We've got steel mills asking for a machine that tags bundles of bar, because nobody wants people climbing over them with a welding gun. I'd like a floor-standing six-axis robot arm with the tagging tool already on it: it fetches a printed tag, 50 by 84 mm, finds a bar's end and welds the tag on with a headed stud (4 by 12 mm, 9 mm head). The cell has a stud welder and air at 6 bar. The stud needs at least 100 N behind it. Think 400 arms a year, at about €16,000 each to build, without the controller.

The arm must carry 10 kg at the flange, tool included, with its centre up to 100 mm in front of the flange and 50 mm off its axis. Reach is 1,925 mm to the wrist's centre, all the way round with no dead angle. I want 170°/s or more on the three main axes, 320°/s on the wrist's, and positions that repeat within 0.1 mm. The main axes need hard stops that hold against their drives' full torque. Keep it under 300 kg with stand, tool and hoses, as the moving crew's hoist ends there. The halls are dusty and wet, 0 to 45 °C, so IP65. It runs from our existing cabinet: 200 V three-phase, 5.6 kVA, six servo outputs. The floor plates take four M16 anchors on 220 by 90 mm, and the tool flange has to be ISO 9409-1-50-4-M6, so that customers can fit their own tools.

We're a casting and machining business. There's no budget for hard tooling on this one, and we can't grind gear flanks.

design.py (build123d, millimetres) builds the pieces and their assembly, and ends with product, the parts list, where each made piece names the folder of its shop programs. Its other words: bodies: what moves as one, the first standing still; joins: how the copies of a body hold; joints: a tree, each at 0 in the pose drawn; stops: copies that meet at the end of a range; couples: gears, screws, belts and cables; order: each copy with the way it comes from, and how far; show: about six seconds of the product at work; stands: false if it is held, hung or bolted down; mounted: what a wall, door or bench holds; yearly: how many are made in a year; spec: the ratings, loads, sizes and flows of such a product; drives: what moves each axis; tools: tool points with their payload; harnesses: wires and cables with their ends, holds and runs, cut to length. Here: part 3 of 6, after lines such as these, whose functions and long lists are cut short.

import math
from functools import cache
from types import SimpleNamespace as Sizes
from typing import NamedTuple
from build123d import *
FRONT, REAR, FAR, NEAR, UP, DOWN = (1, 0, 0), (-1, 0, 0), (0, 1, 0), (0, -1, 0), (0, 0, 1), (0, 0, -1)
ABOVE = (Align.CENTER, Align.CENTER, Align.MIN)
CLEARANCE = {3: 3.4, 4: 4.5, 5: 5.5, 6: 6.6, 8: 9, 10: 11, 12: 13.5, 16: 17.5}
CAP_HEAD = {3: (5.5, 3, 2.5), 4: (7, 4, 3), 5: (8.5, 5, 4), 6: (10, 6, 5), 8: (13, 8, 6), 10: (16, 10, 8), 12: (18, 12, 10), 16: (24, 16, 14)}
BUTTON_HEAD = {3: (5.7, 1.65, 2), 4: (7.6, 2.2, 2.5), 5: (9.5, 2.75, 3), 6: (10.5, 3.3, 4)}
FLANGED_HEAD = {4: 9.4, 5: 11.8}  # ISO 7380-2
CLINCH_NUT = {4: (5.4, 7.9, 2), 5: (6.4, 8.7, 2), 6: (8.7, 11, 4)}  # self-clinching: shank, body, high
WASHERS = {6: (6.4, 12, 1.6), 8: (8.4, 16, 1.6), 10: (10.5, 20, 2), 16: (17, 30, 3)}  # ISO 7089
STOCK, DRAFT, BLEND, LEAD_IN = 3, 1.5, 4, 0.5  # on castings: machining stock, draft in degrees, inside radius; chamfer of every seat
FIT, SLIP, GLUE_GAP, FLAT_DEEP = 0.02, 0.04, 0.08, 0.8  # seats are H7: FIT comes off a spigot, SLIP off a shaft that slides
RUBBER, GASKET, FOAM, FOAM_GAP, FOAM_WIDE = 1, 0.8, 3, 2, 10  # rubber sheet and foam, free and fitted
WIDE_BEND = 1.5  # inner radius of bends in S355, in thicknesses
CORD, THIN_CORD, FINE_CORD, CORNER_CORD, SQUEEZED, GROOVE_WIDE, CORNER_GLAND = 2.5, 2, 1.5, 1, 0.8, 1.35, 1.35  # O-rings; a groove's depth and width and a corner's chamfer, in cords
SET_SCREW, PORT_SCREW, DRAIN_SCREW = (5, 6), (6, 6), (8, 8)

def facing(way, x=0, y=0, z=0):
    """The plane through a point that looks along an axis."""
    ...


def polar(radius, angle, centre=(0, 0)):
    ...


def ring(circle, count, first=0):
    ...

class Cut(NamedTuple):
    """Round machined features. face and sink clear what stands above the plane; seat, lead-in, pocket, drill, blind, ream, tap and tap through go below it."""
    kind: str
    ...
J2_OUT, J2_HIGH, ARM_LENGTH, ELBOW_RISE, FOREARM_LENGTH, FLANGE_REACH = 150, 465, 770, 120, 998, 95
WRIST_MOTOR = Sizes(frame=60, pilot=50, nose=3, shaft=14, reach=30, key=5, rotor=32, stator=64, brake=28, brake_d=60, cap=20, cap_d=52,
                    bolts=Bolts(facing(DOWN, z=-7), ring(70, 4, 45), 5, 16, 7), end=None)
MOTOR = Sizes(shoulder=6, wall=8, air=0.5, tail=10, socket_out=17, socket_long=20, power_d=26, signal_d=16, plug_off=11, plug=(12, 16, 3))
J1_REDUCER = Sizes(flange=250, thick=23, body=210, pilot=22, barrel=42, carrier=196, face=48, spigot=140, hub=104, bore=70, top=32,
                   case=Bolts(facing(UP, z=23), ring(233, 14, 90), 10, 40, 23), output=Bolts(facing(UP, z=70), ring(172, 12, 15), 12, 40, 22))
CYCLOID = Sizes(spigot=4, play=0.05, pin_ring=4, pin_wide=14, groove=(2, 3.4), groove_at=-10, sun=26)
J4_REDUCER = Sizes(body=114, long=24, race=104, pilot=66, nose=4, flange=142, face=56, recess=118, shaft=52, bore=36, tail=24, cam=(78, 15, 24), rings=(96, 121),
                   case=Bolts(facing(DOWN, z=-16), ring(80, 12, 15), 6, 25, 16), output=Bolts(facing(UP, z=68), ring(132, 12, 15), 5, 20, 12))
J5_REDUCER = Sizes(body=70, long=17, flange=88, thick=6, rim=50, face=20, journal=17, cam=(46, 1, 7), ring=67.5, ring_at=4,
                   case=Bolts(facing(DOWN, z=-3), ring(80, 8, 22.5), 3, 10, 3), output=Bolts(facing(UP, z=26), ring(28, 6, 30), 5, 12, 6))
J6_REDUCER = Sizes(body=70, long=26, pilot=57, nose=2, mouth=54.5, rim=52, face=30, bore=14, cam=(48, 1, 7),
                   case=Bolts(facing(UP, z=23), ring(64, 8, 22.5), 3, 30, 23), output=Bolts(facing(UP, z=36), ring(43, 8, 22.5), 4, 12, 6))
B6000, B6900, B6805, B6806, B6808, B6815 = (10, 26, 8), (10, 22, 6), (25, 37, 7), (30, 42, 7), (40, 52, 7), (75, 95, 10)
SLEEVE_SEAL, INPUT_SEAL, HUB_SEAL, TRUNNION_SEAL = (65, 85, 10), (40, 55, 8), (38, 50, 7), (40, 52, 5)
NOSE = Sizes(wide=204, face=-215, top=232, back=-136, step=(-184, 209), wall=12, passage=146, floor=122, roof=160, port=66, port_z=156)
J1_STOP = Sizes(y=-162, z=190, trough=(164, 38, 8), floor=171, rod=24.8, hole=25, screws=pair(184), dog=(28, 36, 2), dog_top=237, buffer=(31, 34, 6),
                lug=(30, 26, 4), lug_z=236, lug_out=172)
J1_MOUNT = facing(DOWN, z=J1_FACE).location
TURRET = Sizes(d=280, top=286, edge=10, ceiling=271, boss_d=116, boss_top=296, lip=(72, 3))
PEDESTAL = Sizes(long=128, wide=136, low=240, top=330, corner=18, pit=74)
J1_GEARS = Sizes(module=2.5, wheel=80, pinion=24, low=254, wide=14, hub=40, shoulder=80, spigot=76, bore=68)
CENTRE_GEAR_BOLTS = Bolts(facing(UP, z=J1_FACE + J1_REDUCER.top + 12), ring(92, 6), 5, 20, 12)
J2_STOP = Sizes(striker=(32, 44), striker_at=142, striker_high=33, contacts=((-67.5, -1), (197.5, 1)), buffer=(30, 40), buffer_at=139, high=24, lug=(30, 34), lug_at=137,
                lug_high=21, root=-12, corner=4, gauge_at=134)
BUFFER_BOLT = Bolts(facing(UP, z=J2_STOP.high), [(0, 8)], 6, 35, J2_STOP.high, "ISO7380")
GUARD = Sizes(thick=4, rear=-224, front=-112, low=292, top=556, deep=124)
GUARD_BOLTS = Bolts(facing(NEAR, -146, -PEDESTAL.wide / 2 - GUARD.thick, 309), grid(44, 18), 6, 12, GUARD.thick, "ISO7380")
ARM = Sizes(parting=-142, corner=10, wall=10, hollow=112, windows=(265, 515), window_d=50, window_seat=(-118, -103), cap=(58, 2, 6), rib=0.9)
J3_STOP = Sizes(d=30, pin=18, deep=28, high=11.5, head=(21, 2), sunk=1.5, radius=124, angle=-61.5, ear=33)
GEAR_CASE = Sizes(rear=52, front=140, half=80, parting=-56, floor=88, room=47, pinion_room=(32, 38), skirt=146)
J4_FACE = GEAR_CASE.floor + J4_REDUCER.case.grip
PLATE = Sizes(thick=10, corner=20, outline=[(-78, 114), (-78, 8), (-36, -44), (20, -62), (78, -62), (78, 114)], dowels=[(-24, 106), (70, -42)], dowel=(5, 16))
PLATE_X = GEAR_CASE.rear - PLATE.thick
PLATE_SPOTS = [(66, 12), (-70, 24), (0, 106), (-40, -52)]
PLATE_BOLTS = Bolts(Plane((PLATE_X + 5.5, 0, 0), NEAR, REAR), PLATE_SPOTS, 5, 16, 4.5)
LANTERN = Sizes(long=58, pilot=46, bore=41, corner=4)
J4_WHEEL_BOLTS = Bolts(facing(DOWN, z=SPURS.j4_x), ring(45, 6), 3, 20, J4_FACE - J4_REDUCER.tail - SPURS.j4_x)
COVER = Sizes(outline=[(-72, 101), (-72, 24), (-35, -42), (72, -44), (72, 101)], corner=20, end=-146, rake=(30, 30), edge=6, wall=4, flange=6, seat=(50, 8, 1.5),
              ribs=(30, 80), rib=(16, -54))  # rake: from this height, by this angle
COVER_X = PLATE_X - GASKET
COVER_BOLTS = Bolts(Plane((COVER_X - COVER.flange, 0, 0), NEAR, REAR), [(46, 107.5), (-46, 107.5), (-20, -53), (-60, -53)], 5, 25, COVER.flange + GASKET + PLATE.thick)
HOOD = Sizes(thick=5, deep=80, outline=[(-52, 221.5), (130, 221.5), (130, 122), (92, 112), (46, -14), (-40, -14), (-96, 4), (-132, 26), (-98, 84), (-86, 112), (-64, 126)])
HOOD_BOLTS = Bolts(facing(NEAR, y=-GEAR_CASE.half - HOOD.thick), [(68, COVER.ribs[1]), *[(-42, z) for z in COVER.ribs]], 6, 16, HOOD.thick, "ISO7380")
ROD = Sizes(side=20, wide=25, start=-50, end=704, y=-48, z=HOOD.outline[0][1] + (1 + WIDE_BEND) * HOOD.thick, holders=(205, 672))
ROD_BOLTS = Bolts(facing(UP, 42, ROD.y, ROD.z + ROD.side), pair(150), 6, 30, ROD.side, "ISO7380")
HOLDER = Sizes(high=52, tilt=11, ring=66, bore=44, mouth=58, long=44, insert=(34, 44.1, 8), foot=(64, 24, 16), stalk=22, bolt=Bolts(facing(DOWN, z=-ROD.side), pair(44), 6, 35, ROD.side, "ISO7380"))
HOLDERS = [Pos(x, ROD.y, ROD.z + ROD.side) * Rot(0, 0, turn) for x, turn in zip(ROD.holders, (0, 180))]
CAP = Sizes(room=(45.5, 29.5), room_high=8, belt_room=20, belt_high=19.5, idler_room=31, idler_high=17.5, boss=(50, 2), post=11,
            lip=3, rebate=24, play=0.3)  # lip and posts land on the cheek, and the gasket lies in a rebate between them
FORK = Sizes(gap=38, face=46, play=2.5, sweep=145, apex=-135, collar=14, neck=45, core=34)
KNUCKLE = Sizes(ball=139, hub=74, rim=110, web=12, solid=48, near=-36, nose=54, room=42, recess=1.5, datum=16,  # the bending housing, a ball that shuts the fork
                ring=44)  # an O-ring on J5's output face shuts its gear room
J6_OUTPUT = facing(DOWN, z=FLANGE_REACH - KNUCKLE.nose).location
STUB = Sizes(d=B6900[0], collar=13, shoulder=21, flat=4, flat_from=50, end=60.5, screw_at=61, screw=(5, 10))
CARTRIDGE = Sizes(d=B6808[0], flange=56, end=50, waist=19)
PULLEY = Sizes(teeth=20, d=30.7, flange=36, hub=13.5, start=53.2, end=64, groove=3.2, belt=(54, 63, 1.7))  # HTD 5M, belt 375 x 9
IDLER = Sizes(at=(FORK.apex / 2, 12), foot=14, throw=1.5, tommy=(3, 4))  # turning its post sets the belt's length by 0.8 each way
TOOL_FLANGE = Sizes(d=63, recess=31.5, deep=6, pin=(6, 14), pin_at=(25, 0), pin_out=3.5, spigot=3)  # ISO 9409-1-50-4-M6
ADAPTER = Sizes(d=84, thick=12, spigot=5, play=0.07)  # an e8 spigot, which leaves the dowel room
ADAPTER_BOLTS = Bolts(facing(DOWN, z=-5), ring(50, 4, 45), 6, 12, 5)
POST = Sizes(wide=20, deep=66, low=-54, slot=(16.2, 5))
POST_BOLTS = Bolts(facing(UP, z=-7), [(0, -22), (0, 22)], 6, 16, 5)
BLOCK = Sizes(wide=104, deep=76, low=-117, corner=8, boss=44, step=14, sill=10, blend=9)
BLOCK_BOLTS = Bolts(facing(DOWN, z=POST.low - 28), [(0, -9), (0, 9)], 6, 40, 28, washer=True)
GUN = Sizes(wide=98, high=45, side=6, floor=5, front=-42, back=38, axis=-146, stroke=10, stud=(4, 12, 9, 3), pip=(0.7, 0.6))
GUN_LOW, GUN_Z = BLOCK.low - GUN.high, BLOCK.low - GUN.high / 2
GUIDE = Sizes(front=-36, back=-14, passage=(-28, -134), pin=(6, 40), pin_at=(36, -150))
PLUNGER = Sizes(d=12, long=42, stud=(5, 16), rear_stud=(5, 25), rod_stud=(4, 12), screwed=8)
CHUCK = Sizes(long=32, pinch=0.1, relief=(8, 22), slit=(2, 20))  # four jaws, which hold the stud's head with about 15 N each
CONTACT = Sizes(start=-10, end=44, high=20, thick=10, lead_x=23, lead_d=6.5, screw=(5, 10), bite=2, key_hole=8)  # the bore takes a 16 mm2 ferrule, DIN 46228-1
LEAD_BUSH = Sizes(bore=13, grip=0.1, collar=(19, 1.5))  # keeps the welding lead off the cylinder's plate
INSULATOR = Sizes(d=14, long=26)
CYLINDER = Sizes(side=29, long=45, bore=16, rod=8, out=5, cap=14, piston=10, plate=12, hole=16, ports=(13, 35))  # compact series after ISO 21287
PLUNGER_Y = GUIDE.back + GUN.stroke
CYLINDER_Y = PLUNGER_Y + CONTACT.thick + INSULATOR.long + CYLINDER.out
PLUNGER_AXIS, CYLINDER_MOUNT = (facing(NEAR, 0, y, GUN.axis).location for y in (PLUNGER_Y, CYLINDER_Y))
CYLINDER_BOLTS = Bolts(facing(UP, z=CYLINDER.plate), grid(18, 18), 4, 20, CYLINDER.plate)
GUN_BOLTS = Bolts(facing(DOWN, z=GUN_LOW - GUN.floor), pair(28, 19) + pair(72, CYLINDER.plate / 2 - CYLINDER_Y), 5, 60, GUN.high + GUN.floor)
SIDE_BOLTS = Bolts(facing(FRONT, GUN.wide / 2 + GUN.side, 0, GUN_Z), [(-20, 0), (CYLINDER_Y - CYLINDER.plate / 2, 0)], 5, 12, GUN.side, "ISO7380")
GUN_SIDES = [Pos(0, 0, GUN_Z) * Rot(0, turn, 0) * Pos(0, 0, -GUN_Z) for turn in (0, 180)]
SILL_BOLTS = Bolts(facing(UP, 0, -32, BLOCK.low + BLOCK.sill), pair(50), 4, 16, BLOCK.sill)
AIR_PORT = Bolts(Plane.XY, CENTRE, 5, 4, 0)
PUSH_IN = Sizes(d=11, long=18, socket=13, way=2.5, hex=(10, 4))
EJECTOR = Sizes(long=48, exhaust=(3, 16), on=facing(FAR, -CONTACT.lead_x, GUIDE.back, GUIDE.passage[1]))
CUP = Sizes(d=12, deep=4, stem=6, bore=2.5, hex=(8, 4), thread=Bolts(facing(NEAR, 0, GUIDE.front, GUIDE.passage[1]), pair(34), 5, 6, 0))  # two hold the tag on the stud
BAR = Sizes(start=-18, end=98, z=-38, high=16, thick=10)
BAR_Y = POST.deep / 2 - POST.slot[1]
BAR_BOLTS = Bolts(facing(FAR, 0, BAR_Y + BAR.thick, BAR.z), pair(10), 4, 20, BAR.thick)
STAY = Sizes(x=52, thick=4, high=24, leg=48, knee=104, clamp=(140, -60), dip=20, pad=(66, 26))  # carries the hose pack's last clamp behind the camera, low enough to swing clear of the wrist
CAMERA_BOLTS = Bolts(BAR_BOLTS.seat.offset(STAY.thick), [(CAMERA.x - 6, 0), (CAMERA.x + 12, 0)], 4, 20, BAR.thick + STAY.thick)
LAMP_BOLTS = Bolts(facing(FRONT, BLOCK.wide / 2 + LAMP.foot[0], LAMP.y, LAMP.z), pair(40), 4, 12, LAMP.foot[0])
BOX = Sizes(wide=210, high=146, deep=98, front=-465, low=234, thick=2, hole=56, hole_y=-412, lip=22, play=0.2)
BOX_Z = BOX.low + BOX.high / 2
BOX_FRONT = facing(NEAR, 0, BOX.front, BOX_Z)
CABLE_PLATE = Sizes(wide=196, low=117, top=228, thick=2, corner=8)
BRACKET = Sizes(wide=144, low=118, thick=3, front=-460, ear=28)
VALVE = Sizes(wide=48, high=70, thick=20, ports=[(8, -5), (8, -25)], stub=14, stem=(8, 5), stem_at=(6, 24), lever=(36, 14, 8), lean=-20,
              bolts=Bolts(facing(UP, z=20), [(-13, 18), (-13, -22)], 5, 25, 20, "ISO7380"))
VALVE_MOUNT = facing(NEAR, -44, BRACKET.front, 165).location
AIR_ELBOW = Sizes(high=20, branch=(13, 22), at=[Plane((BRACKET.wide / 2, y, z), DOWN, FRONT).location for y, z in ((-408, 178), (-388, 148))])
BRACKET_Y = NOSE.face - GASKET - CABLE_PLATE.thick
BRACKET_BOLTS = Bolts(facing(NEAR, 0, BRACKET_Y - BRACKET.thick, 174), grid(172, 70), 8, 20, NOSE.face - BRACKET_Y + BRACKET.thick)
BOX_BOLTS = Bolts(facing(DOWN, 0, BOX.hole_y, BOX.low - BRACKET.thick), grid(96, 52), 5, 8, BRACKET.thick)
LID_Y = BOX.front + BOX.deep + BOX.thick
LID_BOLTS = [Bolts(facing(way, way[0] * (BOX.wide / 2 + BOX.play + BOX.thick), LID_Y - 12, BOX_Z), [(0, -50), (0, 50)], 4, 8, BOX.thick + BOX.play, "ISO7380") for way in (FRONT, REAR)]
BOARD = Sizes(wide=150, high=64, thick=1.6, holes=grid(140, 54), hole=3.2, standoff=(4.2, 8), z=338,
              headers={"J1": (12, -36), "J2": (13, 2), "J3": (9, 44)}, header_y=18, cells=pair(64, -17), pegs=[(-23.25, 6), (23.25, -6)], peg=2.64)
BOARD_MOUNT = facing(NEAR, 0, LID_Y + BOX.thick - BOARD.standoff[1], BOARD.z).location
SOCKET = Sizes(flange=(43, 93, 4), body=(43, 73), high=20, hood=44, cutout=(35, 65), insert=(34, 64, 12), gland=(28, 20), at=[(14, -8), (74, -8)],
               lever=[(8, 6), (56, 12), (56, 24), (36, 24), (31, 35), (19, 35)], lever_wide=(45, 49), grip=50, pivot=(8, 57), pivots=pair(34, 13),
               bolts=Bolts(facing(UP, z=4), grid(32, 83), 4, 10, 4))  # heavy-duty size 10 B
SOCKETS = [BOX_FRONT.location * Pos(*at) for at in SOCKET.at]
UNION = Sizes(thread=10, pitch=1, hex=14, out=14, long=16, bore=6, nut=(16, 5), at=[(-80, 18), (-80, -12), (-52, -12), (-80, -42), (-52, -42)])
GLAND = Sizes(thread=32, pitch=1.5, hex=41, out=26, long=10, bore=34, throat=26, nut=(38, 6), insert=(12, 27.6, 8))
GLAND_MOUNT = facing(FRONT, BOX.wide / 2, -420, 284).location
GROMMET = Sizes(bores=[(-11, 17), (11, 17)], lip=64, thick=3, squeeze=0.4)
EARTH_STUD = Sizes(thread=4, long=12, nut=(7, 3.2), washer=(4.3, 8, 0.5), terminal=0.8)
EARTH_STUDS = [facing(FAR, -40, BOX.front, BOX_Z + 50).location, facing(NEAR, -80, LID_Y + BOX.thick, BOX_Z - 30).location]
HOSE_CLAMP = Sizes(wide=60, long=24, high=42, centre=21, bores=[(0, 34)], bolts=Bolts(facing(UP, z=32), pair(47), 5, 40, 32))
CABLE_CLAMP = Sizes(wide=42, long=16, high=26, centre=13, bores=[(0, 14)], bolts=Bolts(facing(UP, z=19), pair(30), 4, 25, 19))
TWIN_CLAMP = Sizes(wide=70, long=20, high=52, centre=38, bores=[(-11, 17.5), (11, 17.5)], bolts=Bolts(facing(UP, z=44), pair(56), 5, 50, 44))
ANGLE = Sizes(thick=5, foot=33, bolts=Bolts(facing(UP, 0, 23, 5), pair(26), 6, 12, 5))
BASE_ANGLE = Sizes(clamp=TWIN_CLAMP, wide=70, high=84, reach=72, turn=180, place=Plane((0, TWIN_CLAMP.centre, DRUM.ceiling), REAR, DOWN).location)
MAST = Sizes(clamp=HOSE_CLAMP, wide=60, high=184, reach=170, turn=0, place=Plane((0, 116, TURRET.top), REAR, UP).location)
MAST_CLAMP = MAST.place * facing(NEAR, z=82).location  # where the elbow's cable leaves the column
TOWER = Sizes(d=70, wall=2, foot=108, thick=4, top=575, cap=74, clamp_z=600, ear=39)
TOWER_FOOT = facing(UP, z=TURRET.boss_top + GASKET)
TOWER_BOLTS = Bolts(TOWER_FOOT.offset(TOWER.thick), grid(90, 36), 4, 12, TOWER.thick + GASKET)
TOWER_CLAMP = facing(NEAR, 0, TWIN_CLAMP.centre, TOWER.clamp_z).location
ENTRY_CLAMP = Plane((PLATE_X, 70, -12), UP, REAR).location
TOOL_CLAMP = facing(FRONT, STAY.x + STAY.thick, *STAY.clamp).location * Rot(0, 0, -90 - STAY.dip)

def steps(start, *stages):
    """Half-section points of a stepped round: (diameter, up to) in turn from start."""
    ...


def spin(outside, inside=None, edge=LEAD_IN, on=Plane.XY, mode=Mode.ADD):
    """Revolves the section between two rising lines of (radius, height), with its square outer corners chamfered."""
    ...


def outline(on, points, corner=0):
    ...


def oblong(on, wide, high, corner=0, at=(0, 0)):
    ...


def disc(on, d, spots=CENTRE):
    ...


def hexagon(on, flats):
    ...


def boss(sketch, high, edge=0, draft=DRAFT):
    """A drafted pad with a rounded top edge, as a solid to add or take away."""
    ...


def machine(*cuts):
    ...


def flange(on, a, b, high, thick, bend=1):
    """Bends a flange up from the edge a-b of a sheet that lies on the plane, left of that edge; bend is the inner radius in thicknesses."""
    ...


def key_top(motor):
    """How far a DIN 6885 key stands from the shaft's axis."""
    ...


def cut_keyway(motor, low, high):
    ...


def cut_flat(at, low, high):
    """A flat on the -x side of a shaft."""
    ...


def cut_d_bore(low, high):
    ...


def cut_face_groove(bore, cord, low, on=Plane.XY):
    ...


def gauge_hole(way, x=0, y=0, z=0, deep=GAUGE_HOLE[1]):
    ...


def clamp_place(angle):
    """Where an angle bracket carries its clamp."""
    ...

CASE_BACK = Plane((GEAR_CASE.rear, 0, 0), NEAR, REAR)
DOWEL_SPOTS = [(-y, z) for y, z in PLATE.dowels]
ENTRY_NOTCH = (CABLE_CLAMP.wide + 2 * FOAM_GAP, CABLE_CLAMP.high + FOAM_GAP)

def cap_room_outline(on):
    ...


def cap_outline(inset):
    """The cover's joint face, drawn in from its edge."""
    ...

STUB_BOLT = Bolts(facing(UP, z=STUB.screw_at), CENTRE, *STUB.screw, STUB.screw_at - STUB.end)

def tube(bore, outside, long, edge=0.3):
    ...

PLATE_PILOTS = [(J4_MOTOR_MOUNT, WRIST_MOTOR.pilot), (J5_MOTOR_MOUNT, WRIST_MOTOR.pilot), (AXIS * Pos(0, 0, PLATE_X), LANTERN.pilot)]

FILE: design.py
PLATE_CUTS = Sizes(
    pilots=[Cut("seat", Plane(mount * Rot(180, 0, 0)), d, PLATE.thick) for mount, d in PLATE_PILOTS],
    seal=Cut("seat", facing(FRONT, GEAR_CASE.rear), *HUB_SEAL[1:]), sinks=PLATE_BOLTS.sinks(PLATE.thick - PLATE_BOLTS.grip),
    holes=[*[WRIST_MOTOR.bolts.at(mount).threads(PLATE.thick) for mount, _ in PLATE_PILOTS], CABLE_CLAMP.bolts.at(ENTRY_CLAMP).threads(PLATE.thick),
           Cut("drill", CASE_BACK.offset(PLATE.thick), CLEARANCE[5], PLATE.thick, PLATE_SPOTS + COVER_BOLTS.spots),
           Cut("ream", CASE_BACK.offset(PLATE.thick), PLATE.dowel[0], PLATE.thick, DOWEL_SPOTS[:1])])
DOWEL_LINE = (Vector(PLATE.dowels[1]) - PLATE.dowels[0]).normalized()
DOWEL_SLOT = [Vector(PLATE.dowels[1]) + DOWEL_LINE * shift for shift in (-0.5, 0.5)]  # the second dowel only clocks the plate


def make_motor_plate():
    with BuildPart() as plate:
        extrude(outline(facing(FRONT, PLATE_X), PLATE.outline, PLATE.corner), PLATE.thick)
        with BuildSketch(facing(FRONT, PLATE_X)):
            SlotCenterPoint(PLATE.dowels[1], DOWEL_SLOT[1], PLATE.dowel[0])
        extrude(amount=PLATE.thick, mode=Mode.SUBTRACT)
        machine(*PLATE_CUTS.pilots, PLATE_CUTS.seal, PLATE_CUTS.sinks, *PLATE_CUTS.holes)
    return plate.part


LANTERN_SPIGOT = PLATE.thick - HUB_SEAL[2] - 0.5
LANTERN_CUTS = Sizes(rear=[Cut("seat", facing(DOWN), WRIST_MOTOR.pilot, WRIST_MOTOR.nose + 1)],
                     front=[Cut("pocket", facing(UP, z=LANTERN.long + LANTERN_SPIGOT), LANTERN.bore, LANTERN.long),
                            Cut("drill", facing(UP, z=LANTERN.long), CLEARANCE[5], LANTERN.long, WRIST_MOTOR.bolts.spots)])


def make_motor_lantern():
    with BuildPart() as lantern:
        extrude(oblong(Plane.XY, WRIST_MOTOR.frame, WRIST_MOTOR.frame, LANTERN.corner), LANTERN.long)
        extrude(disc(facing(UP, z=LANTERN.long), LANTERN.pilot - FIT), LANTERN_SPIGOT)
        machine(*LANTERN_CUTS.rear, *LANTERN_CUTS.front)
    return lantern.part


def make_stop_rod():
    with BuildPart() as rod:
        extrude(disc(Plane.XY, J1_STOP.rod), NOSE.wide)
    return rod.part


def rod_hole(section):
    return Cut("drill", facing(FRONT, section[0] / 2, 0, J1_STOP.z), J1_STOP.hole, section[0])


DOG, BASE_BUFFER = (J1_STOP.dog, J1_STOP.floor + 1, J1_STOP.dog_top), (J1_STOP.buffer, J1_STOP.floor, NOSE.step[1])


def block_on_rod(section, low, top):
    with BuildPart() as block:
        extrude(oblong(facing(UP, z=low), *section), top - low)
        machine(rod_hole(section))
    return block.part


def make_stop_dog():
    return block_on_rod(*DOG)


def make_base_buffer():
    return block_on_rod(*BASE_BUFFER)


def make_shoulder_buffer():
    with BuildPart() as buffer:
        extrude(oblong(Plane.XY, *J2_STOP.buffer, J2_STOP.corner), J2_STOP.high)
        machine(BUFFER_BOLT.holes())
    return buffer.part


STOP_NECK = J3_STOP.high - J3_STOP.sunk - J3_STOP.head[1]


def make_elbow_stop_pin():
    """Its head lies sunk in the buffer, which is stretched over it when it is renewed."""
    s = J3_STOP
    with BuildPart() as pin:
        spin(steps(-s.deep, (s.pin - GLUE_GAP, STOP_NECK), (s.head[0], s.high - s.sunk)))
    return pin.part


def make_elbow_buffer():
    s = J3_STOP
    with BuildPart() as buffer:
        spin(steps(0, (s.d, s.high)), steps(0, (s.pin, STOP_NECK), (s.head[0] + 1, s.high)))
    return buffer.part


FLANGE_FACE = FLANGE_REACH - KNUCKLE.nose
FLANGE_THICK = FLANGE_FACE - J6_REDUCER.face
FLANGE_PORT = facing(UP, z=FLANGE_FACE - TOOL_FLANGE.deep)  # J6's reducer is greased through it
FLANGE_CUTS = [J6_REDUCER.output.sinks(FLANGE_THICK - J6_REDUCER.output.grip), J6_REDUCER.output.holes(), ADAPTER_BOLTS.at(J6_OUTPUT.inverse()).threads(FLANGE_THICK),
               *[Cut(kind, facing(UP, z=FLANGE_FACE), TOOL_FLANGE.pin[0], deep, [TOOL_FLANGE.pin_at]) for kind, deep in (("ream", FLANGE_THICK), ("lead-in", LEAD_IN))],
               Cut("tap through", FLANGE_PORT, PORT_SCREW[0], FLANGE_THICK - TOOL_FLANGE.deep + TOOL_FLANGE.spigot)]
FLANGE_GAUGE = gauge_hole(REAR, -TOOL_FLANGE.d / 2, 0, FLANGE_FACE - FLANGE_THICK / 2)


def tool_flange_blank():
    f, floor = TOOL_FLANGE, FLANGE_FACE - TOOL_FLANGE.deep
    with BuildPart() as blank:
        spin(steps(J6_REDUCER.face - f.spigot, (J6_REDUCER.bore - FIT, J6_REDUCER.face), (f.d, FLANGE_FACE)), steps(J6_REDUCER.face - f.spigot, (0, floor), (f.recess, FLANGE_FACE)))
    return blank.part


def make_tool_flange():
    with BuildPart() as plate:
        add(tool_flange_blank())
        machine(*FLANGE_CUTS, FLANGE_GAUGE)
    return plate.part


ADAPTER_CUTS = Sizes(below=[ADAPTER_BOLTS.sinks(ADAPTER.thick - ADAPTER_BOLTS.grip)],
                     above=[POST_BOLTS.sinks(ADAPTER.thick - POST_BOLTS.grip), POST_BOLTS.holes(), Cut("drill", Plane.XY, CLEARANCE[6], ADAPTER.thick, ADAPTER_BOLTS.spots),
                            Cut("ream", Plane.XY, TOOL_FLANGE.pin[0], ADAPTER.thick, [TOOL_FLANGE.pin_at])])


def make_tool_adapter():
    with BuildPart() as adapter:
        spin(steps(-ADAPTER.thick, (ADAPTER.d, 0), (TOOL_FLANGE.recess - ADAPTER.play, ADAPTER.spigot)))
        machine(*ADAPTER_CUTS.below, *ADAPTER_CUTS.above)
    return adapter.part


POST_CUTS = [POST_BOLTS.threads(), BLOCK_BOLTS.threads(), BAR_BOLTS.threads()]


def make_tool_post():
    with BuildPart() as post:
        extrude(oblong(facing(UP, z=POST.low), POST.wide, POST.deep), -POST.low - ADAPTER.thick)
        extrude(oblong(facing(FAR, 0, BAR_Y, BAR.z), POST.wide, POST.slot[0]), POST.slot[1], mode=Mode.SUBTRACT)
        machine(*POST_CUTS)
    return post.part


BLOCK_CUTS = [BLOCK_BOLTS.sinks(POST.low - BLOCK.low - BLOCK_BOLTS.grip + WASHERS[BLOCK_BOLTS.size][2]),
              BLOCK_BOLTS.holes(), GUN_BOLTS.threads(), SILL_BOLTS.holes(), LAMP_BOLTS.threads()]


def block_crown(on):
    """The block's outline above its sill, with the round boss in front."""
    with BuildSketch(on) as sketch:
        with Locations((0, BLOCK.step / 2)):
            RectangleRounded(BLOCK.wide, BLOCK.deep - BLOCK.step, BLOCK.corner)
        with Locations((0, (BLOCK.boss - BLOCK.deep) / 2 + 1)):
            Circle(BLOCK.boss / 2)
        fillet([v for v in sketch.vertices() if abs(v.X) < BLOCK.boss / 2 + 1], BLOCK.blend)
    return sketch.sketch


def make_insulating_block():
    with BuildPart() as block:
        extrude(oblong(facing(UP, z=BLOCK.low), BLOCK.wide, BLOCK.deep, BLOCK.corner), BLOCK.sill)
        extrude(block_crown(facing(UP, z=BLOCK.low)), POST.low - BLOCK.low)
        machine(*BLOCK_CUTS)
    return block.part


def through_gun(d, x, z, front, back, kind="drill"):
    return Cut(kind, facing(NEAR, x, front, z), d, back - front)


def gun_bolt_holes(spots):
    return Cut("drill", facing(DOWN, z=GUN_LOW), CLEARANCE[GUN_BOLTS.size], GUN.high, spots)


SIDE_THREADS = [[SIDE_BOLTS._replace(spots=[spot]).at(side).threads() for side in GUN_SIDES] for spot in SIDE_BOLTS.spots]
PASSAGE = facing(REAR, -GUN.wide / 2, *GUIDE.passage)  # joins the ejector to both cups, and is shut by a set screw
GUIDE_CUTS = Sizes(front=[through_gun(PLUNGER.d, 0, GUN.axis, GUIDE.front, GUIDE.back, "ream"), through_gun(GUIDE.pin[0], *GUIDE.pin_at, GUIDE.front, GUIDE.back, "ream"), CUP.thread.threads()],
                   back=[Cut("lead-in", facing(FAR, 0, GUIDE.back, GUN.axis), PLUNGER.d, LEAD_IN)],
                   jig=[gun_bolt_holes(GUN_BOLTS.spots[:2]), SILL_BOLTS.threads(), *SIDE_THREADS[0], Cut("tap", PASSAGE, PORT_SCREW[0], PORT_SCREW[1] + 3), AIR_PORT.at(EJECTOR.on.location).threads(),
                        Cut("blind", PASSAGE, 5, GUN.wide / 2 + CUP.thread.spots[1][0]), Cut("blind", EJECTOR.on, 4.2, GUIDE.back - GUIDE.passage[0])])


def make_guide_block():
    """Guides the live plunger, and keeps it from the head's frame."""
    with BuildPart() as block:
        extrude(oblong(facing(FAR, 0, GUIDE.front, GUN_Z), GUN.wide, GUN.high), GUIDE.back - GUIDE.front)
        machine(*GUIDE_CUTS.front, *GUIDE_CUTS.back, *GUIDE_CUTS.jig)
    return block.part


CYLINDER_PLATE_CUTS = [gun_bolt_holes(GUN_BOLTS.spots[2:]), *SIDE_THREADS[1], CYLINDER_BOLTS.at(CYLINDER_MOUNT).holes(),
                       *[through_gun(d, x, z, CYLINDER_Y - CYLINDER.plate, CYLINDER_Y)
                         for d, x, z in ((CYLINDER.hole, 0, GUN.axis), (CYLINDER.hole, CONTACT.lead_x, GUN.axis), (PUSH_IN.d + 2, -CONTACT.lead_x, GUIDE.passage[1]))]]

def make_lead_bush():
    b = LEAD_BUSH
    with BuildPart() as bush:
        spin(steps(-CYLINDER.plate, (CYLINDER.hole + b.grip, 0), b.collar), steps(-CYLINDER.plate, (b.bore, b.collar[1])), 0.3)
    return bush.part


def make_cylinder_plate():
    with BuildPart() as plate:
        extrude(oblong(facing(NEAR, 0, CYLINDER_Y, GUN_Z), GUN.wide, GUN.high), CYLINDER.plate)
        machine(*CYLINDER_PLATE_CUTS)
    return plate.part


def make_head_side():
    with BuildPart() as side:
        extrude(oblong(facing(FAR, (GUN.wide + GUN.side) / 2, GUN.front, GUN_Z), GUN.side, GUN.high), GUN.back - GUN.front)
        machine(SIDE_BOLTS.holes())
    return side.part


LEAD_SCREW = facing(DOWN, CONTACT.lead_x, PLUNGER_Y + CONTACT.thick / 2, GUN.axis - CONTACT.high / 2)
LEAD_SCREW_TIP = (CONTACT.high - CONTACT.lead_d) / 2 + CONTACT.bite
FLOOR_CUTS = [GUN_BOLTS._replace(grip=GUN.floor).holes(), Cut("drill", GUN_BOLTS.seat, CONTACT.key_hole, GUN.floor, [(CONTACT.lead_x, -LEAD_SCREW.origin.Y)])]


def make_head_floor():
    with BuildPart() as floor:
        extrude(oblong(facing(FAR, 0, GUN.front, GUN_LOW - GUN.floor / 2), GUN.wide + 2 * GUN.side, GUN.floor), GUN.back - GUN.front)
        machine(*FLOOR_CUTS)
    return floor.part


CONTACT_CUTS = [*[through_gun(*hole, PLUNGER_Y, PLUNGER_Y + CONTACT.thick)
                  for hole in ((CONTACT.lead_d, CONTACT.lead_x, GUN.axis), (CLEARANCE[GUIDE.pin[0]], *GUIDE.pin_at))],
                through_gun(PLUNGER.rear_stud[0], 0, GUN.axis, PLUNGER_Y, PLUNGER_Y + CONTACT.thick, "tap through"),
                Cut("tap through", LEAD_SCREW, CONTACT.screw[0], LEAD_SCREW_TIP)]


def make_contact_bar():
    """Takes the welding lead. The plunger is screwed tight against it, brass on brass, and it slides on the guide pin, so that the plunger can't turn."""
    c = CONTACT
    with BuildPart() as bar:
        extrude(oblong(facing(FRONT, c.start, PLUNGER_Y + c.thick / 2, GUN.axis), c.thick, c.high), c.end - c.start)
        machine(*CONTACT_CUTS)
    return bar.part


PLUNGER_TAPS = [Cut("tap", on, PLUNGER.stud[0], PLUNGER.screwed + 1) for on in (facing(DOWN), facing(UP, z=PLUNGER.long))]
ROD_TAP = Cut("tap", facing(DOWN), PLUNGER.rod_stud[0], PLUNGER.rod_stud[1] / 2 + 1)
INSULATOR_TAPS = [ROD_TAP, Cut("tap", facing(UP, z=INSULATOR.long), PLUNGER.rear_stud[0], PLUNGER.screwed)]


def make_plunger():
    with BuildPart() as plunger:
        spin(steps(0, (PLUNGER.d - SLIP, PLUNGER.long)))
        machine(*PLUNGER_TAPS)
    return plunger.part


def make_plunger_insulator():
    with BuildPart() as insulator:
        spin(steps(0, (INSULATOR.d, INSULATOR.long)))
        machine(*INSULATOR_TAPS)
    return insulator.part


CHUCK_TAP = Cut("tap through", facing(DOWN), PLUNGER.stud[0], CHUCK.long - CHUCK.relief[1])
SLIT_ENDS = (CHUCK.long - CHUCK.slit[1], CHUCK.long)


def stud_chuck_blank():
    c, (head, thick) = CHUCK, GUN.stud[2:]
    with BuildPart() as blank:
        spin(steps(0, (PLUNGER.d, c.long)), steps(0, (0, CHUCK_TAP.depth), (c.relief[0], c.long - thick), (head - c.pinch, c.long)), 0.3)
    return blank.part


def make_stud_chuck():
    with BuildPart() as chuck:
        add(stud_chuck_blank())
        with BuildSketch(*[facing(way, z=sum(SLIT_ENDS) / 2) for way in (NEAR, FRONT)]):
            SlotCenterToCenter(*CHUCK.slit[::-1], rotation=90)
        extrude(amount=PLUNGER.d, both=True, mode=Mode.SUBTRACT)
        machine(CHUCK_TAP)
    return chuck.part


BAR_CUTS = [BAR_BOLTS.holes(), CAMERA_BOLTS.holes()]


def make_camera_bar():
    with BuildPart() as bar:
        extrude(oblong(facing(FRONT, BAR.start, BAR_Y + BAR.thick / 2, BAR.z), BAR.thick, BAR.high), BAR.end - BAR.start)
        machine(*BAR_CUTS)
    return bar.part


ROD_CUTS = [ROD_BOLTS.holes(), *[HOLDER.bolt.at(holder).holes() for holder in HOLDERS]]


def make_hose_rod():
    with BuildPart() as rod:
        extrude(oblong(facing(FRONT, ROD.start, ROD.y, ROD.z + ROD.side / 2), ROD.wide, ROD.side), ROD.end - ROD.start)
        machine(*ROD_CUTS)
    return rod.part


# ======== Sheet metal and gaskets

def tray(on, points, thick, flanges, bend=1):
    """A plate through the points, anticlockwise, with a flange of the given height on each edge named."""
    extrude(outline(on, points), thick)
    for k, high in flanges.items():
        flange(on, points[k], points[(k + 1) % len(points)], high, thick, bend)


def corners(x0, x1, y0, y1):
    return [(x0, y0), (x1, y0), (x1, y1), (x0, y1)]


HOOD_SIDE = facing(FAR, y=-GEAR_CASE.half - HOOD.thick)


def make_elbow_hood():
    with BuildPart() as hood:
        tray(HOOD_SIDE, [(x, -z) for x, z in HOOD.outline], HOOD.thick, {0: HOOD.deep, 1: HOOD.deep}, WIDE_BEND)
        machine(HOOD_BOLTS.holes(), ROD_BOLTS.nut_holes(HOOD.thick))
    return hood.part


GUARD_SIDE = facing(FAR, y=-PEDESTAL.wide / 2 - GUARD.thick)


def make_motor_guard():
    g, bend = GUARD, (1 + WIDE_BEND) * GUARD.thick
    with BuildPart() as guard:
        tray(GUARD_SIDE, corners(g.rear + bend, g.front, bend - g.top, -g.low), g.thick, {0: g.deep, 3: g.deep}, WIDE_BEND)
        machine(GUARD_BOLTS.holes())
    return guard.part


BOX_INSIDE = facing(FAR, 0, BOX.front, BOX_Z)
PANEL_BOLTS = [*LID_BOLTS, *[SOCKET.bolts.at(at) for at in SOCKETS]]
BOX_HOLE = facing(DOWN, 0, BOX.hole_y, BOX.low)


def make_connector_box():
    t = BOX.thick
    x, z = BOX.wide / 2 - 2 * t, BOX.high / 2 - 2 * t
    with BuildPart() as box:
        tray(BOX_INSIDE, corners(-x, x, -z, z), t, dict.fromkeys(range(4), BOX.deep))
        for at in SOCKET.at:
            extrude(oblong(BOX_FRONT, *SOCKET.cutout, 2, at), -t, mode=Mode.SUBTRACT)
        machine(Cut("drill", BOX_FRONT, UNION.thread + 0.5, t, UNION.at), Cut("drill", Plane(GLAND_MOUNT), GLAND.thread + 0.5, t), Cut("drill", BOX_HOLE, BOX.hole, t))
        machine(*[bolts.nut_holes(t) for bolts in (BOX_BOLTS, *PANEL_BOLTS)], Cut("sink", Plane(EARTH_STUDS[0]), EARTH_STUD.thread, t))
    return box.part


LID_OUTSIDE = facing(NEAR, 0, LID_Y + BOX.thick, BOX_Z)
STANDOFFS = [BOARD_MOUNT * Pos(*spot, -BOARD.standoff[1]) for spot in BOARD.holes]


def make_battery_cover():
    t = BOX.thick
    x, z = BOX.wide / 2 + BOX.play - t, BOX.high / 2
    with BuildPart() as lid:
        tray(LID_OUTSIDE, corners(-x, x, -z, z + BOX.play - t), t, dict.fromkeys((1, 2, 3), BOX.lip))
        machine(*[bolts.holes() for bolts in LID_BOLTS], *[Cut("sink", Plane(at), BOARD.standoff[0], t) for at in STANDOFFS], Cut("sink", Plane(EARTH_STUDS[1]), EARTH_STUD.thread, t))
    return lid.part


BRACKET_TOP = facing(DOWN, z=BOX.low)


def make_box_bracket():
    b, t = BRACKET, BRACKET.thick
    x, back, high = b.wide / 2 - 2 * t, BRACKET_Y - 2 * t, BOX.low - b.low
    with BuildPart() as bracket:
        tray(BRACKET_TOP, corners(-x, x, -back, -b.front - 2 * t), t, dict.fromkeys((1, 2, 3), high))
        flange(facing(FRONT, x + t), (back, b.low), (back, BOX.low - 2 * t), b.ear, t)
        flange(facing(REAR, -x - t), (back, 2 * t - BOX.low), (back, -b.low), b.ear, t)
        machine(BRACKET_BOLTS.holes(), BOX_BOLTS.holes(), Cut("sink", BOX_HOLE, GROMMET.lip + 4, t))
        machine(VALVE.bolts.at(VALVE_MOUNT).nut_holes(t), Cut("drill", Plane(VALVE_MOUNT), PUSH_IN.d + 1, t, VALVE.ports), *[Cut("drill", Plane(at), UNION.thread + 0.5, t) for at in AIR_ELBOW.at])
    return bracket.part


NOSE_FACE, CABLE_PORT = facing(NEAR, y=NOSE.face), facing(NEAR, 0, BRACKET_Y, NOSE.port_z)


def nose_sheet(on):
    p = CABLE_PLATE
    return oblong(on, p.wide, p.top - p.low, p.corner, (0, (p.low + p.top) / 2))


def make_cable_plate():
    with BuildPart() as plate:
        extrude(nose_sheet(NOSE_FACE.offset(GASKET)), CABLE_PLATE.thick)
        machine(BRACKET_BOLTS.holes(), Cut("drill", CABLE_PORT, BOX.hole, CABLE_PLATE.thick))
    return plate.part


TOWER_CAP, TOWER_BORE = facing(UP, z=TOWER.top - BOX.thick), TOWER.d - 2 * TOWER.wall
TOWER_LONG = TOWER_CAP.origin.Z - TOWER_BOLTS.seat.origin.Z


def make_tower_tube():
    return tube(TOWER_BORE, TOWER.d, TOWER_LONG, 0)


def tower_ring(on, thick, bore):
    with BuildPart() as plate:
        extrude(disc(on, TOWER.foot), thick)
        machine(Cut("sink", on, bore, thick), TOWER_BOLTS.holes())
    return plate.part


def make_tower_foot():
    return tower_ring(TOWER_FOOT, TOWER.thick, TOWER_BORE)


def make_tower_gasket():
    return tower_ring(TOWER_FOOT.offset(-GASKET), RUBBER, TURRET.lip[0])


def make_tower_cap():
    half, t = TOWER.cap / 2, BOX.thick
    with BuildPart() as cap:
        tray(TOWER_CAP, corners(-half, half, -half, TWIN_CLAMP.centre - t), t, {2: TOWER.ear})
        machine(Cut("sink", TOWER_CAP, BOX.hole, t), TWIN_CLAMP.bolts.at(TOWER_CLAMP).nut_holes(t))
    return cap.part


STAY_SIDE, STAY_THREADS = facing(FRONT, STAY.x), HOSE_CLAMP.bolts.at(TOOL_CLAMP).threads(STAY.thick)


def make_hose_stay():
    s, (across, along) = STAY, STAY.pad
    root = [(BAR_Y + BAR.thick + 2 * s.thick, BAR.z + side * s.high / 2) for side in (1, -1)]
    pad = [(TOOL_CLAMP * Pos(u * across / 2, v * along / 2)).position for u, v in ((1, -1), (1, 1), (-1, 1), (-1, -1))]
    with BuildPart() as stay:
        tray(STAY_SIDE, [*root, (s.knee, root[1][1]), *[(p.Y, p.Z) for p in pad]], s.thick, {0: s.leg})
        machine(CAMERA_BOLTS.holes(), STAY_THREADS)
    return stay.part


def angle_holes(angle):
    clamps = [(angle.clamp, clamp_place(angle)), *[(CABLE_CLAMP, MAST_CLAMP)] * (angle is MAST)]
    return [ANGLE.bolts.holes(), *[clamp.bolts.at(angle.place.inverse() * place).threads(ANGLE.thick) for clamp, place in clamps]]


def angle_bracket(angle):
    with BuildPart() as bracket:
        tray(Plane.XY, corners(-angle.wide / 2, angle.wide / 2, (1 + WIDE_BEND) * ANGLE.thick, ANGLE.foot), ANGLE.thick, {0: angle.high}, WIDE_BEND)
        machine(*angle_holes(angle))
    return bracket.part


def make_base_clamp_bracket():
    return angle_bracket(BASE_ANGLE)


def make_harness_mast():
    return angle_bracket(MAST)


def make_nose_gasket():
    with BuildPart() as gasket:
        extrude(nose_sheet(NOSE_FACE), RUBBER)
        extrude(disc(NOSE_FACE, NOSE.port, [(0, NOSE.port_z)]), RUBBER, mode=Mode.SUBTRACT)
        machine(BRACKET_BOLTS.holes())
    return gasket.part


def make_cover_gasket():
    on = facing(FRONT, COVER_X)
    with BuildPart() as gasket:
        extrude(outline(on, PLATE.outline, PLATE.corner), RUBBER)
        with BuildSketch(on):
            Polygon(*COVER.outline, align=None)
            fillet(vertices(), COVER.corner)
            offset(amount=-COVER.wall)
        extrude(amount=RUBBER, mode=Mode.SUBTRACT)
        extrude(oblong(Plane(ENTRY_CLAMP), CABLE_CLAMP.wide, 2 * CABLE_CLAMP.long), RUBBER, both=True, mode=Mode.SUBTRACT)
        machine(COVER_BOLTS.holes())
    return gasket.part


def make_wrist_gasket():
    """Closed-cell NBR sponge, ASTM D1056 2B2: soft enough for the cover's two screws to squeeze it all round."""
    with BuildPart() as gasket:
        extrude(cap_outline(CAP.lip + CAP.play), FOAM, dir=UP)
        extrude(cap_room_outline(Plane.XY), FOAM, dir=UP, mode=Mode.SUBTRACT)
    return gasket.part


def make_battery_board():
    with BuildPart() as board:
        extrude(oblong(Plane.XY, BOARD.wide, BOARD.high), BOARD.thick)
        pegs = [(x + u, y + v) for x, y in BOARD.cells for u, v in BOARD.pegs]
        machine(Cut("sink", Plane.XY, BOARD.hole, BOARD.thick, BOARD.holes), Cut("sink", Plane.XY, BOARD.peg, BOARD.thick, pegs))
    return board.part


# ======== Bought units

def octagon(z, flats):
    with BuildSketch(facing(UP, z=z)) as sketch:
        RegularPolygon(flats / 2, 8, major_radius=False, rotation=22.5)
    return sketch.sketch


def motor_ports(m):
    """The mouths of a motor's power and encoder sockets."""
    brake, cap = -m.stator - m.brake / 2, -m.stator - m.brake - m.cap / 2
    if m.end:
        return [facing(FAR, d / 2 + MOTOR.socket_out, MOTOR.socket_long, z) for d, z in ((m.brake_d, brake), (m.cap_d, cap))]
    return [facing(DOWN, 0, side * MOTOR.plug_off, cap - m.cap / 2 - MOTOR.plug[2]) for side in (-1, 1)]


def motor_clamp(m):
    """Where a cable clamp sits on the brake housing's tapped lifting holes."""
    return facing(FAR, 0, m.brake_d / 2, -m.stator - m.brake / 2).location


def make_motor_stator(m):
    with BuildPart() as stator:
        extrude(oblong(facing(DOWN), m.frame, m.frame, m.frame / 12), m.bolts.grip)
        extrude(octagon(-m.stator, m.frame), m.stator)
        if m.brake_d < m.frame:
            chamfer(stator.edges().group_by(Axis.Z)[0], (m.frame - m.brake_d) / 3)
        spin(steps(-1, (m.pilot - FIT, m.nose)))
        spin(steps(-m.stator, (m.shaft + 0.1, MOTOR.wall - m.stator), (m.rotor + 2 * MOTOR.air, -2 * MOTOR.wall), (m.shaft + 6.1, m.nose)), edge=0, mode=Mode.SUBTRACT)
        machine(m.bolts.holes())
    return stator.part


def make_motor_rotor(m):
    brake, cap = -m.stator - m.brake / 2, -m.stator - m.brake - m.cap / 2
    with BuildPart() as rotor:
        spin(steps(cap, (m.rotor / 2 + 10, cap + 2), (m.shaft, brake - 3), (m.rotor, brake + 3), (m.shaft, MOTOR.wall + 2 - m.stator),
                   (m.rotor, -2 * MOTOR.wall - 2), (m.shaft + 6, MOTOR.shoulder), (m.shaft, m.reach)))
        extrude(oblong(facing(UP, key_top(m) / 2, 0, 0.4 * m.reach), key_top(m), m.key), m.reach / 2)
        if m.end:
            machine(m.end.threads())
    return rotor.part


def make_motor_brake(m):
    low, middle = -m.stator - m.brake, -m.stator - m.brake / 2
    with BuildPart() as brake:
        extrude(octagon(low, m.brake_d), m.brake)
        chamfer(brake.edges().group_by(Axis.Z)[0], 2)
        spin(steps(low, (m.shaft + 2, middle - 3.3), (m.rotor + 2, middle + 3.3), (m.shaft + 2, -m.stator)), edge=0, mode=Mode.SUBTRACT)
        if m.end:
            machine(CABLE_CLAMP.bolts.at(motor_clamp(m)).threads())
            angled_socket(motor_ports(m)[0], MOTOR.power_d)
    return brake.part


def angled_socket(mouth, d):
    extrude(disc(mouth, d), -MOTOR.socket_long - d / 2)
    extrude(disc(facing(REAR, mouth.origin.X, 0, mouth.origin.Z), d - 4), MOTOR.socket_out + 2)


def make_motor_encoder(m):
    top = -m.stator - m.brake
    with BuildPart() as encoder:
        spin(steps(top - m.cap, (m.cap_d, top)), edge=3)
        spin(steps(top - m.cap / 2 - 2, (m.rotor / 2 + 14, top)), edge=0, mode=Mode.SUBTRACT)
        if m.end:
            angled_socket(motor_ports(m)[1], MOTOR.signal_d)
        else:
            for mouth in motor_ports(m):
                extrude(oblong(mouth, *MOTOR.plug[:2]), -MOTOR.plug[2])
    return encoder.part


def pin_ring(r, play=0):
    """Where a cycloidal reducer's ring of pins stands in between its two main bearings."""
    middle = (r.barrel - r.pilot) / 2
    return middle - CYCLOID.pin_wide / 2 - play, middle + CYCLOID.pin_wide / 2 + play


def make_cycloidal_case(r):
    c, bore, body = CYCLOID, r.carrier + 2 * CYCLOID.play, r.body - FIT
    low, high = pin_ring(r)
    with BuildPart() as case:
        spin(steps(-r.pilot, (body, c.groove_at - c.groove[1] / 2), (r.body - 2 * c.groove[0], c.groove_at + c.groove[1] / 2), (body, 0), (r.flange, r.thick), (body, r.barrel)),
             steps(-r.pilot, (bore, low), (bore - 2 * c.pin_ring, high), (bore, r.barrel)))
        machine(r.case.holes())
    return case.part


def make_cycloidal_carrier(r):
    c, top = CYCLOID, r.face + CYCLOID.spigot
    low, high = pin_ring(r, c.play)
    with BuildPart() as carrier:
        spin(steps(1 - r.pilot, (r.carrier, low), (r.carrier - 2 * c.pin_ring, high), (r.carrier, r.face), (r.spigot - FIT, top)), steps(1 - r.pilot, (r.hub + 2 * c.play, top)))
        machine(r.output.threads())
    return carrier.part


def make_cycloidal_input(r, m):
    """The input gear, bored and keywayed for its motor; z = 0 on the motor's face."""
    end, hub = m.end.seat.origin.Z, m.reach + 5
    with BuildPart() as gear:
        spin(steps(MOTOR.shoulder, (r.hub, hub), (CYCLOID.sun, end)), steps(MOTOR.shoulder, (m.shaft, m.reach + 1), (CLEARANCE[m.end.size], end)))
        cut_keyway(m, MOTOR.shoulder, m.reach)
    return gear.part


J1_INPUT_BOLTS = CENTRE_GEAR_BOLTS.at(J1_MOUNT.inverse())


def make_hollow_input():
    r = J1_REDUCER
    with BuildPart() as shaft:
        spin(steps(-r.top, (r.hub, r.barrel)), steps(-r.top, (J1_GEARS.spigot, 4 - r.top), (r.bore, r.barrel)))
        machine(J1_INPUT_BOLTS.threads())
    return shaft.part


def make_o_ring(bore, cord):
    with BuildPart() as seal:
        Torus((bore + cord) / 2, cord / 2)
    return seal.part


def make_j4_circular_spline():
    r = J4_REDUCER
    with BuildPart() as spline:
        spin(steps(-r.nose, (r.pilot - FIT, 0), (r.body, r.long), (r.race, r.face - 14)), steps(-r.nose, (r.shaft + 0.1, r.cam[1] - 1), (r.cam[0] + 4.2, r.face - 14)))
        cut_face_groove(r.rings[0], THIN_CORD, 0)
        machine(r.case.threads())
    return spline.part


def make_j4_flexspline():
    r = J4_REDUCER
    with BuildPart() as spline:
        spin(steps(r.long + 0.1, (r.flange, r.face)), steps(r.long + 0.1, (r.race + 0.1, r.face - 13.9), (r.shaft + 0.1, r.face - 4), (r.recess, r.face)))
        spin(steps(r.cam[1], (r.cam[0] + 4, r.face - 10)), steps(r.cam[1], (r.cam[0] + 0.2, r.face - 10)), edge=0)
        cut_face_groove(r.rings[1], FINE_CORD, r.face - SQUEEZED * FINE_CORD)
        machine(r.output.threads())
    return spline.part


J4_INPUT_BOLTS = J4_WHEEL_BOLTS.at(Pos(0, 0, -J4_FACE))


def make_j4_wave_generator():
    r = J4_REDUCER
    with BuildPart() as shaft:
        spin(steps(-r.tail, (r.shaft, r.cam[1]), (r.cam[0], r.cam[2]), (r.shaft, r.face - 5)), steps(-r.tail, (r.bore, r.face - 5)))
        machine(J4_INPUT_BOLTS.threads())
    return shaft.part


def make_j5_circular_spline():
    r = J5_REDUCER
    with BuildPart() as spline:
        spin(steps(-r.thick, (r.flange, 0), (r.body - FIT, r.ring_at - 1), (r.ring, r.ring_at + 1), (r.body - FIT, r.long)),
             steps(-r.thick, (r.journal + 0.1, 0), (r.rim + 0.1, r.long - 7), (r.rim + 8.1, r.long - 3), (r.rim + 0.1, r.long)))
        machine(r.case.holes(), r.case.sinks(r.thick))
    return spline.part


def make_j5_flexspline():
    r = J5_REDUCER
    with BuildPart() as spline:
        spin(steps(0.5, (r.rim - FIT, r.long - 6.9), (r.rim + 8, r.long - 3.1), (r.rim - FIT, r.face)))
        spin(steps(0.5, (r.cam[0] + 0.2, r.cam[2] + 1)), edge=0, mode=Mode.SUBTRACT)
        machine(r.output.threads())
    return spline.part


def make_j5_wave_generator():
    """With its input shaft; z counts from the wrist's middle plane."""
    r = J5_REDUCER
    with BuildPart() as shaft:
        spin(steps(FORK.face - r.cam[2], (r.cam[0], FORK.face - r.cam[1]), (r.journal, STUB.flat_from), (STUB.d, STUB.end)))
        cut_flat(STUB.flat, STUB.flat_from, STUB.end)
        machine(STUB_BOLT.threads())
    return shaft.part


def make_j6_circular_spline():
    r = J6_REDUCER
    with BuildPart() as spline:
        spin(steps(-r.nose, (r.pilot - FIT, 0), (r.body, r.long)), steps(-r.nose, (r.mouth, 0), (r.rim + 0.1, r.long - 12), (r.rim + 4.1, r.long - 6), (r.rim + 0.1, r.long)))
        machine(r.case.holes(), r.case.sinks(r.long - r.case.grip))
    return spline.part


def make_j6_flexspline():
    r = J6_REDUCER
    with BuildPart() as spline:
        spin(steps(0.5, (r.rim, r.long - 11.9), (r.rim + 4, r.long - 6.1), (r.rim, r.face)), steps(0.5, (r.cam[0] + 0.2, r.long / 2), (r.bore, r.face)))
        machine(r.output.threads(), Cut("lead-in", facing(UP, z=r.face), r.bore, CORNER_GLAND * FINE_CORD))
    return spline.part


def make_j6_wave_generator():
    r, low = J6_REDUCER, CARTRIDGE.end - KNUCKLE.nose
    with BuildPart() as cam:
        spin(steps(low, (PULLEY.hub, r.cam[1]), (r.cam[0], r.cam[2])))
        cut_d_bore(low, r.cam[2])
    return cam.part


def make_pulley():
    p = PULLEY
    with BuildPart() as pulley:
        spin(steps(CARTRIDGE.end, (p.hub, p.start), (p.flange, p.belt[0] - 0.2), (p.d, p.belt[1] + 0.2), (p.flange, p.end)), edge=0)
        extrude(disc(facing(UP, z=p.belt[0]), p.groove, ring(p.d - 1, p.teeth)), p.belt[1] - p.belt[0], mode=Mode.SUBTRACT)
        extrude(disc(facing(UP, z=STUB.screw_at), FLANGED_HEAD[STUB_BOLT.size] + 3), p.end - STUB.screw_at, mode=Mode.SUBTRACT)
        cut_d_bore(CARTRIDGE.end, STUB.screw_at)
    return pulley.part


def belt_loop(on, lift):
    """The belt's way round both pulleys and under the idler, at a height over its toothed side."""
    r, span, rear = PULLEY.d / 2 + lift, PULLEY.d / 2 + PULLEY.belt[2] + B6000[1] / 2, (FORK.apex, 0)
    dip = math.degrees(math.asin(span / math.hypot(*IDLER.at)) - math.atan2(IDLER.at[1], -IDLER.at[0]))
    with BuildSketch(on) as sketch:
        with BuildLine():
            front = ThreePointArc(polar(r, -90), (r, 0), polar(r, 90 + dip))
            idler = ThreePointArc(*[polar(span - r, turn - 90, IDLER.at) for turn in (dip, 0, -dip)])
            back = ThreePointArc(polar(r, 90 - dip, rear), polar(r, 180, rear), polar(r, -90, rear))
            for a, b in ((front, idler), (idler, back), (back, front)):
                Line(a @ 1, b @ 0)
        make_face()
    return sketch.sketch


def make_belt():
    # Its back only, without the teeth
    low, high, thick = PULLEY.belt
    with BuildPart() as belt:
        extrude(belt_loop(facing(UP, z=low), thick), high - low, dir=UP)
        extrude(belt_loop(facing(UP, z=low), 0), high - low, dir=UP, mode=Mode.SUBTRACT)
    return belt.part


def race(bore, outside, wide, play=0):
    # The balls are a ridge on the inner ring
    land, crest = (bore + share * (outside - bore) + 2 * play for share in (0.32, 0.7))
    return steps(0, (land, wide / 3 - play), (crest, 2 * wide / 3 + play), (land, wide))


@cache
def make_inner_ring(bore, outside, wide):
    with BuildPart() as inner:
        spin(race(bore, outside, wide), steps(0, (bore, wide)), edge=0)
    return inner.part


@cache
def make_outer_ring(bore, outside, wide):
    with BuildPart() as outer:
        spin(steps(0, (outside, wide)), race(bore, outside, wide, 0.02), edge=0)
        chamfer(outer.edges().filter_by(GeomType.CIRCLE).group_by(SortBy.RADIUS)[-1], 0.3)
    return outer.part


def make_lip_seal(bore, outside, wide):
    with BuildPart() as seal:
        spin(steps(0, (outside, wide)), [(bore / 2 + 1, 0), (bore / 2 - 0.2, wide - 2), (bore / 2 + 0.6, wide)], edge=0)
        spin(steps(2, (outside - 3, wide)), steps(2, (bore + 5, wide)), edge=0, mode=Mode.SUBTRACT)
    return seal.part


@cache
def make_screw(standard, size, length):
    across, high, socket = (CAP_HEAD if standard == "ISO4762" else BUTTON_HEAD)[size]
    r, tip = (FLANGED_HEAD[size] if standard == "ISO7380-2" else across) / 2, min(0.12 * size, 0.6)
    crown = [(r, 0.9 * high), (r - 0.1 * high, high)] if standard == "ISO4762" else [(r, 0.15 * high), (0.4 * across, 0.6 * high), (0.65 * socket, high)]
    with BuildPart() as screw:
        spin([(size / 2 - tip, -length), (size / 2, tip - length), (size / 2, 0), (r, 0), *crown], edge=0)
        extrude(hexagon(facing(DOWN, z=high), socket), 0.55 * high, mode=Mode.SUBTRACT)
    return screw.part


def screws(bolts, *places):
    return [place * bolts.seat.location * Pos(*spot) * make_screw(bolts.standard, bolts.size, bolts.length) for place in places for spot in bolts.spots]


@cache
def make_washer(size):
    return tube(*WASHERS[size], 0)


def washers(bolts, place):
    return [place * bolts.seat.location * Pos(*spot, -WASHERS[bolts.size][2]) * make_washer(bolts.size) for spot in bolts.spots]


@cache
def make_clinch_nut(size):
    shank, body, high = CLINCH_NUT[size]
    with BuildPart() as nut:
        spin(steps(-0.9, (shank, 0), (body, high)), steps(-0.9, (size, high)), edge=0)
    return nut.part


def clinch_nuts(sheet, *joints):
    return [b.seat.location * Pos(*spot, -b.grip - sheet) * Rot(180, 0, 0) * make_clinch_nut(b.size) for b in joints for spot in b.spots]


@cache
def make_set_screw(size, length):
    with BuildPart() as screw:
        spin(steps(-length, (size, 0)))
        extrude(hexagon(facing(DOWN), size / 2), length / 3, mode=Mode.SUBTRACT)
    return screw.part


def set_screw(place, tip, z, screw=SET_SCREW):
    return place * facing(REAR, -tip - screw[1], 0, z).location * make_set_screw(*screw)


def make_pin(d, long):
    with BuildPart() as pin:
        spin(steps(0, (d, long)), edge=0.3)
    return pin.part


def make_core_plug():
    head, thick, deep = ARM.cap
    with BuildPart() as plug:
        barbs = [(ARM.window_d / 2 + out, deep * ((k + up) / 3 - 1)) for k in range(2) for out, up in ((0, 0), (ARM.rib, 1))]
        spin([*barbs, *steps(-deep / 3, (ARM.window_d, 0), (head, thick))], edge=0)
        spin(steps(-deep, (ARM.window_d - 4 * thick, -thick)), edge=0, mode=Mode.SUBTRACT)
    return plug.part


def make_entry_seal():
    on, (wide, high) = Plane(ENTRY_CLAMP).offset(RUBBER), ENTRY_NOTCH
    with BuildPart() as seal:
        extrude(oblong(on, wide, FOAM_WIDE), high - RUBBER)
        extrude(oblong(on, wide - 2 * FOAM, FOAM_WIDE), high - RUBBER - FOAM, mode=Mode.SUBTRACT)
    return seal.part


def make_lid_seal():
    on, wide, high = facing(NEAR, 0, LID_Y, BOX_Z), BOX.wide - 1, BOX.high - 1
    with BuildPart() as seal:
        extrude(oblong(on, wide, high), FOAM)
        extrude(oblong(on, wide - 2 * FOAM_WIDE, high - 2 * FOAM_WIDE), FOAM, mode=Mode.SUBTRACT)
    return seal.part


def make_corner_seam():
    r = 2 * BOX.thick
    with BuildPart() as seam:
        with BuildSketch(Plane.XZ) as half:
            Rectangle(r, BOX.deep, align=Align.MIN)
            fillet(half.vertices().group_by(Axis.Y)[0].sort_by(Axis.X)[-1], r - 0.5)
        revolve(axis=Axis.Z, revolution_arc=90)
    return seam.part


def make_block_clamp(c, bore=None, corner=None):
    # Both halves as one block
    with BuildPart() as clamp:
        Box(c.wide, c.long, c.high, align=ABOVE)
        fillet(clamp.edges().filter_by(Axis.Y).group_by(Axis.Z)[-1], corner or c.high - c.bolts.grip - 1)
        for x, d in c.bores:
            extrude(disc(facing(FAR, x, 0, c.centre), bore or d), c.long / 2, both=True, mode=Mode.SUBTRACT)
        machine(c.bolts.holes(), c.bolts.sinks(c.high))
    return clamp.part


HOLDER_RING = Pos(0, 0, HOLDER.high) * Rot(0, 90 - HOLDER.tilt, 0)


def make_hose_holder():
    h = HOLDER
    with BuildPart() as holder:
        extrude(oblong(Plane.XY, *h.foot[:2], 6), h.foot[2])
        spin(steps(h.foot[2], (h.stalk, h.high - h.bore / 2)), edge=0)
        spin(steps(-h.long / 2, (h.ring, h.long / 2)), edge=2, on=Plane(HOLDER_RING))
        spin([(h.mouth / 2, -h.long / 2), *steps(-h.long / 10, (h.bore, h.long / 10)), (h.mouth / 2, h.long / 2)], edge=0, on=Plane(HOLDER_RING), mode=Mode.SUBTRACT)
        machine(h.bolt.threads(h.foot[2]))
    return holder.part


def make_socket():
    # Its two locking levers are shut and one with it, and it has no contacts
    s = SOCKET
    with BuildPart() as socket:
        extrude(outline(facing(FRONT), s.lever, 3), s.lever_wide[1] / 2, both=True)
        mirror(about=Plane.XZ)
        Box(s.lever_wide[0], 2 * s.grip, s.high + s.hood, align=ABOVE, mode=Mode.SUBTRACT)
        extrude(disc(facing(FRONT), s.pivot[0], s.pivots), s.pivot[1] / 2, both=True)
        extrude(oblong(Plane.XY, *s.flange[:2], 4), s.flange[2])
        extrude(oblong(Plane.XY, s.body[0] - 2, s.body[1], 5), s.high)
        extrude(oblong(facing(DOWN), *s.insert[:2], 2), s.insert[2])
        machine(s.bolts.holes())
    return socket.part


PLUG_EXIT = facing(NEAR, 0, -SOCKET.body[1] / 2 - SOCKET.gland[1], SOCKET.high + SOCKET.hood / 2)


def make_plug():
    s = SOCKET
    with BuildPart() as plug:
        add(boss(oblong(facing(UP, z=s.high), *s.body, 7), s.hood, 5))
        spin(steps(-s.gland[1] - 2, (s.gland[0], -6), (s.gland[0] - 5, 0)), on=PLUG_EXIT)
    return plug.part


def make_union():
    u = UNION
    with BuildPart() as union:
        spin(steps(-u.long, (u.thread, 0), (u.hex - 2, u.out)))
        extrude(hexagon(Plane.XY, u.hex), u.nut[1])
        extrude(disc(facing(UP, z=-u.long), u.bore), u.long + u.out, mode=Mode.SUBTRACT)
    return union.part


def branch_mouth(fitting):
    """Where the hose leaves an angled fitting."""
    high, out = fitting.branch
    return facing(FRONT, out, 0, high)
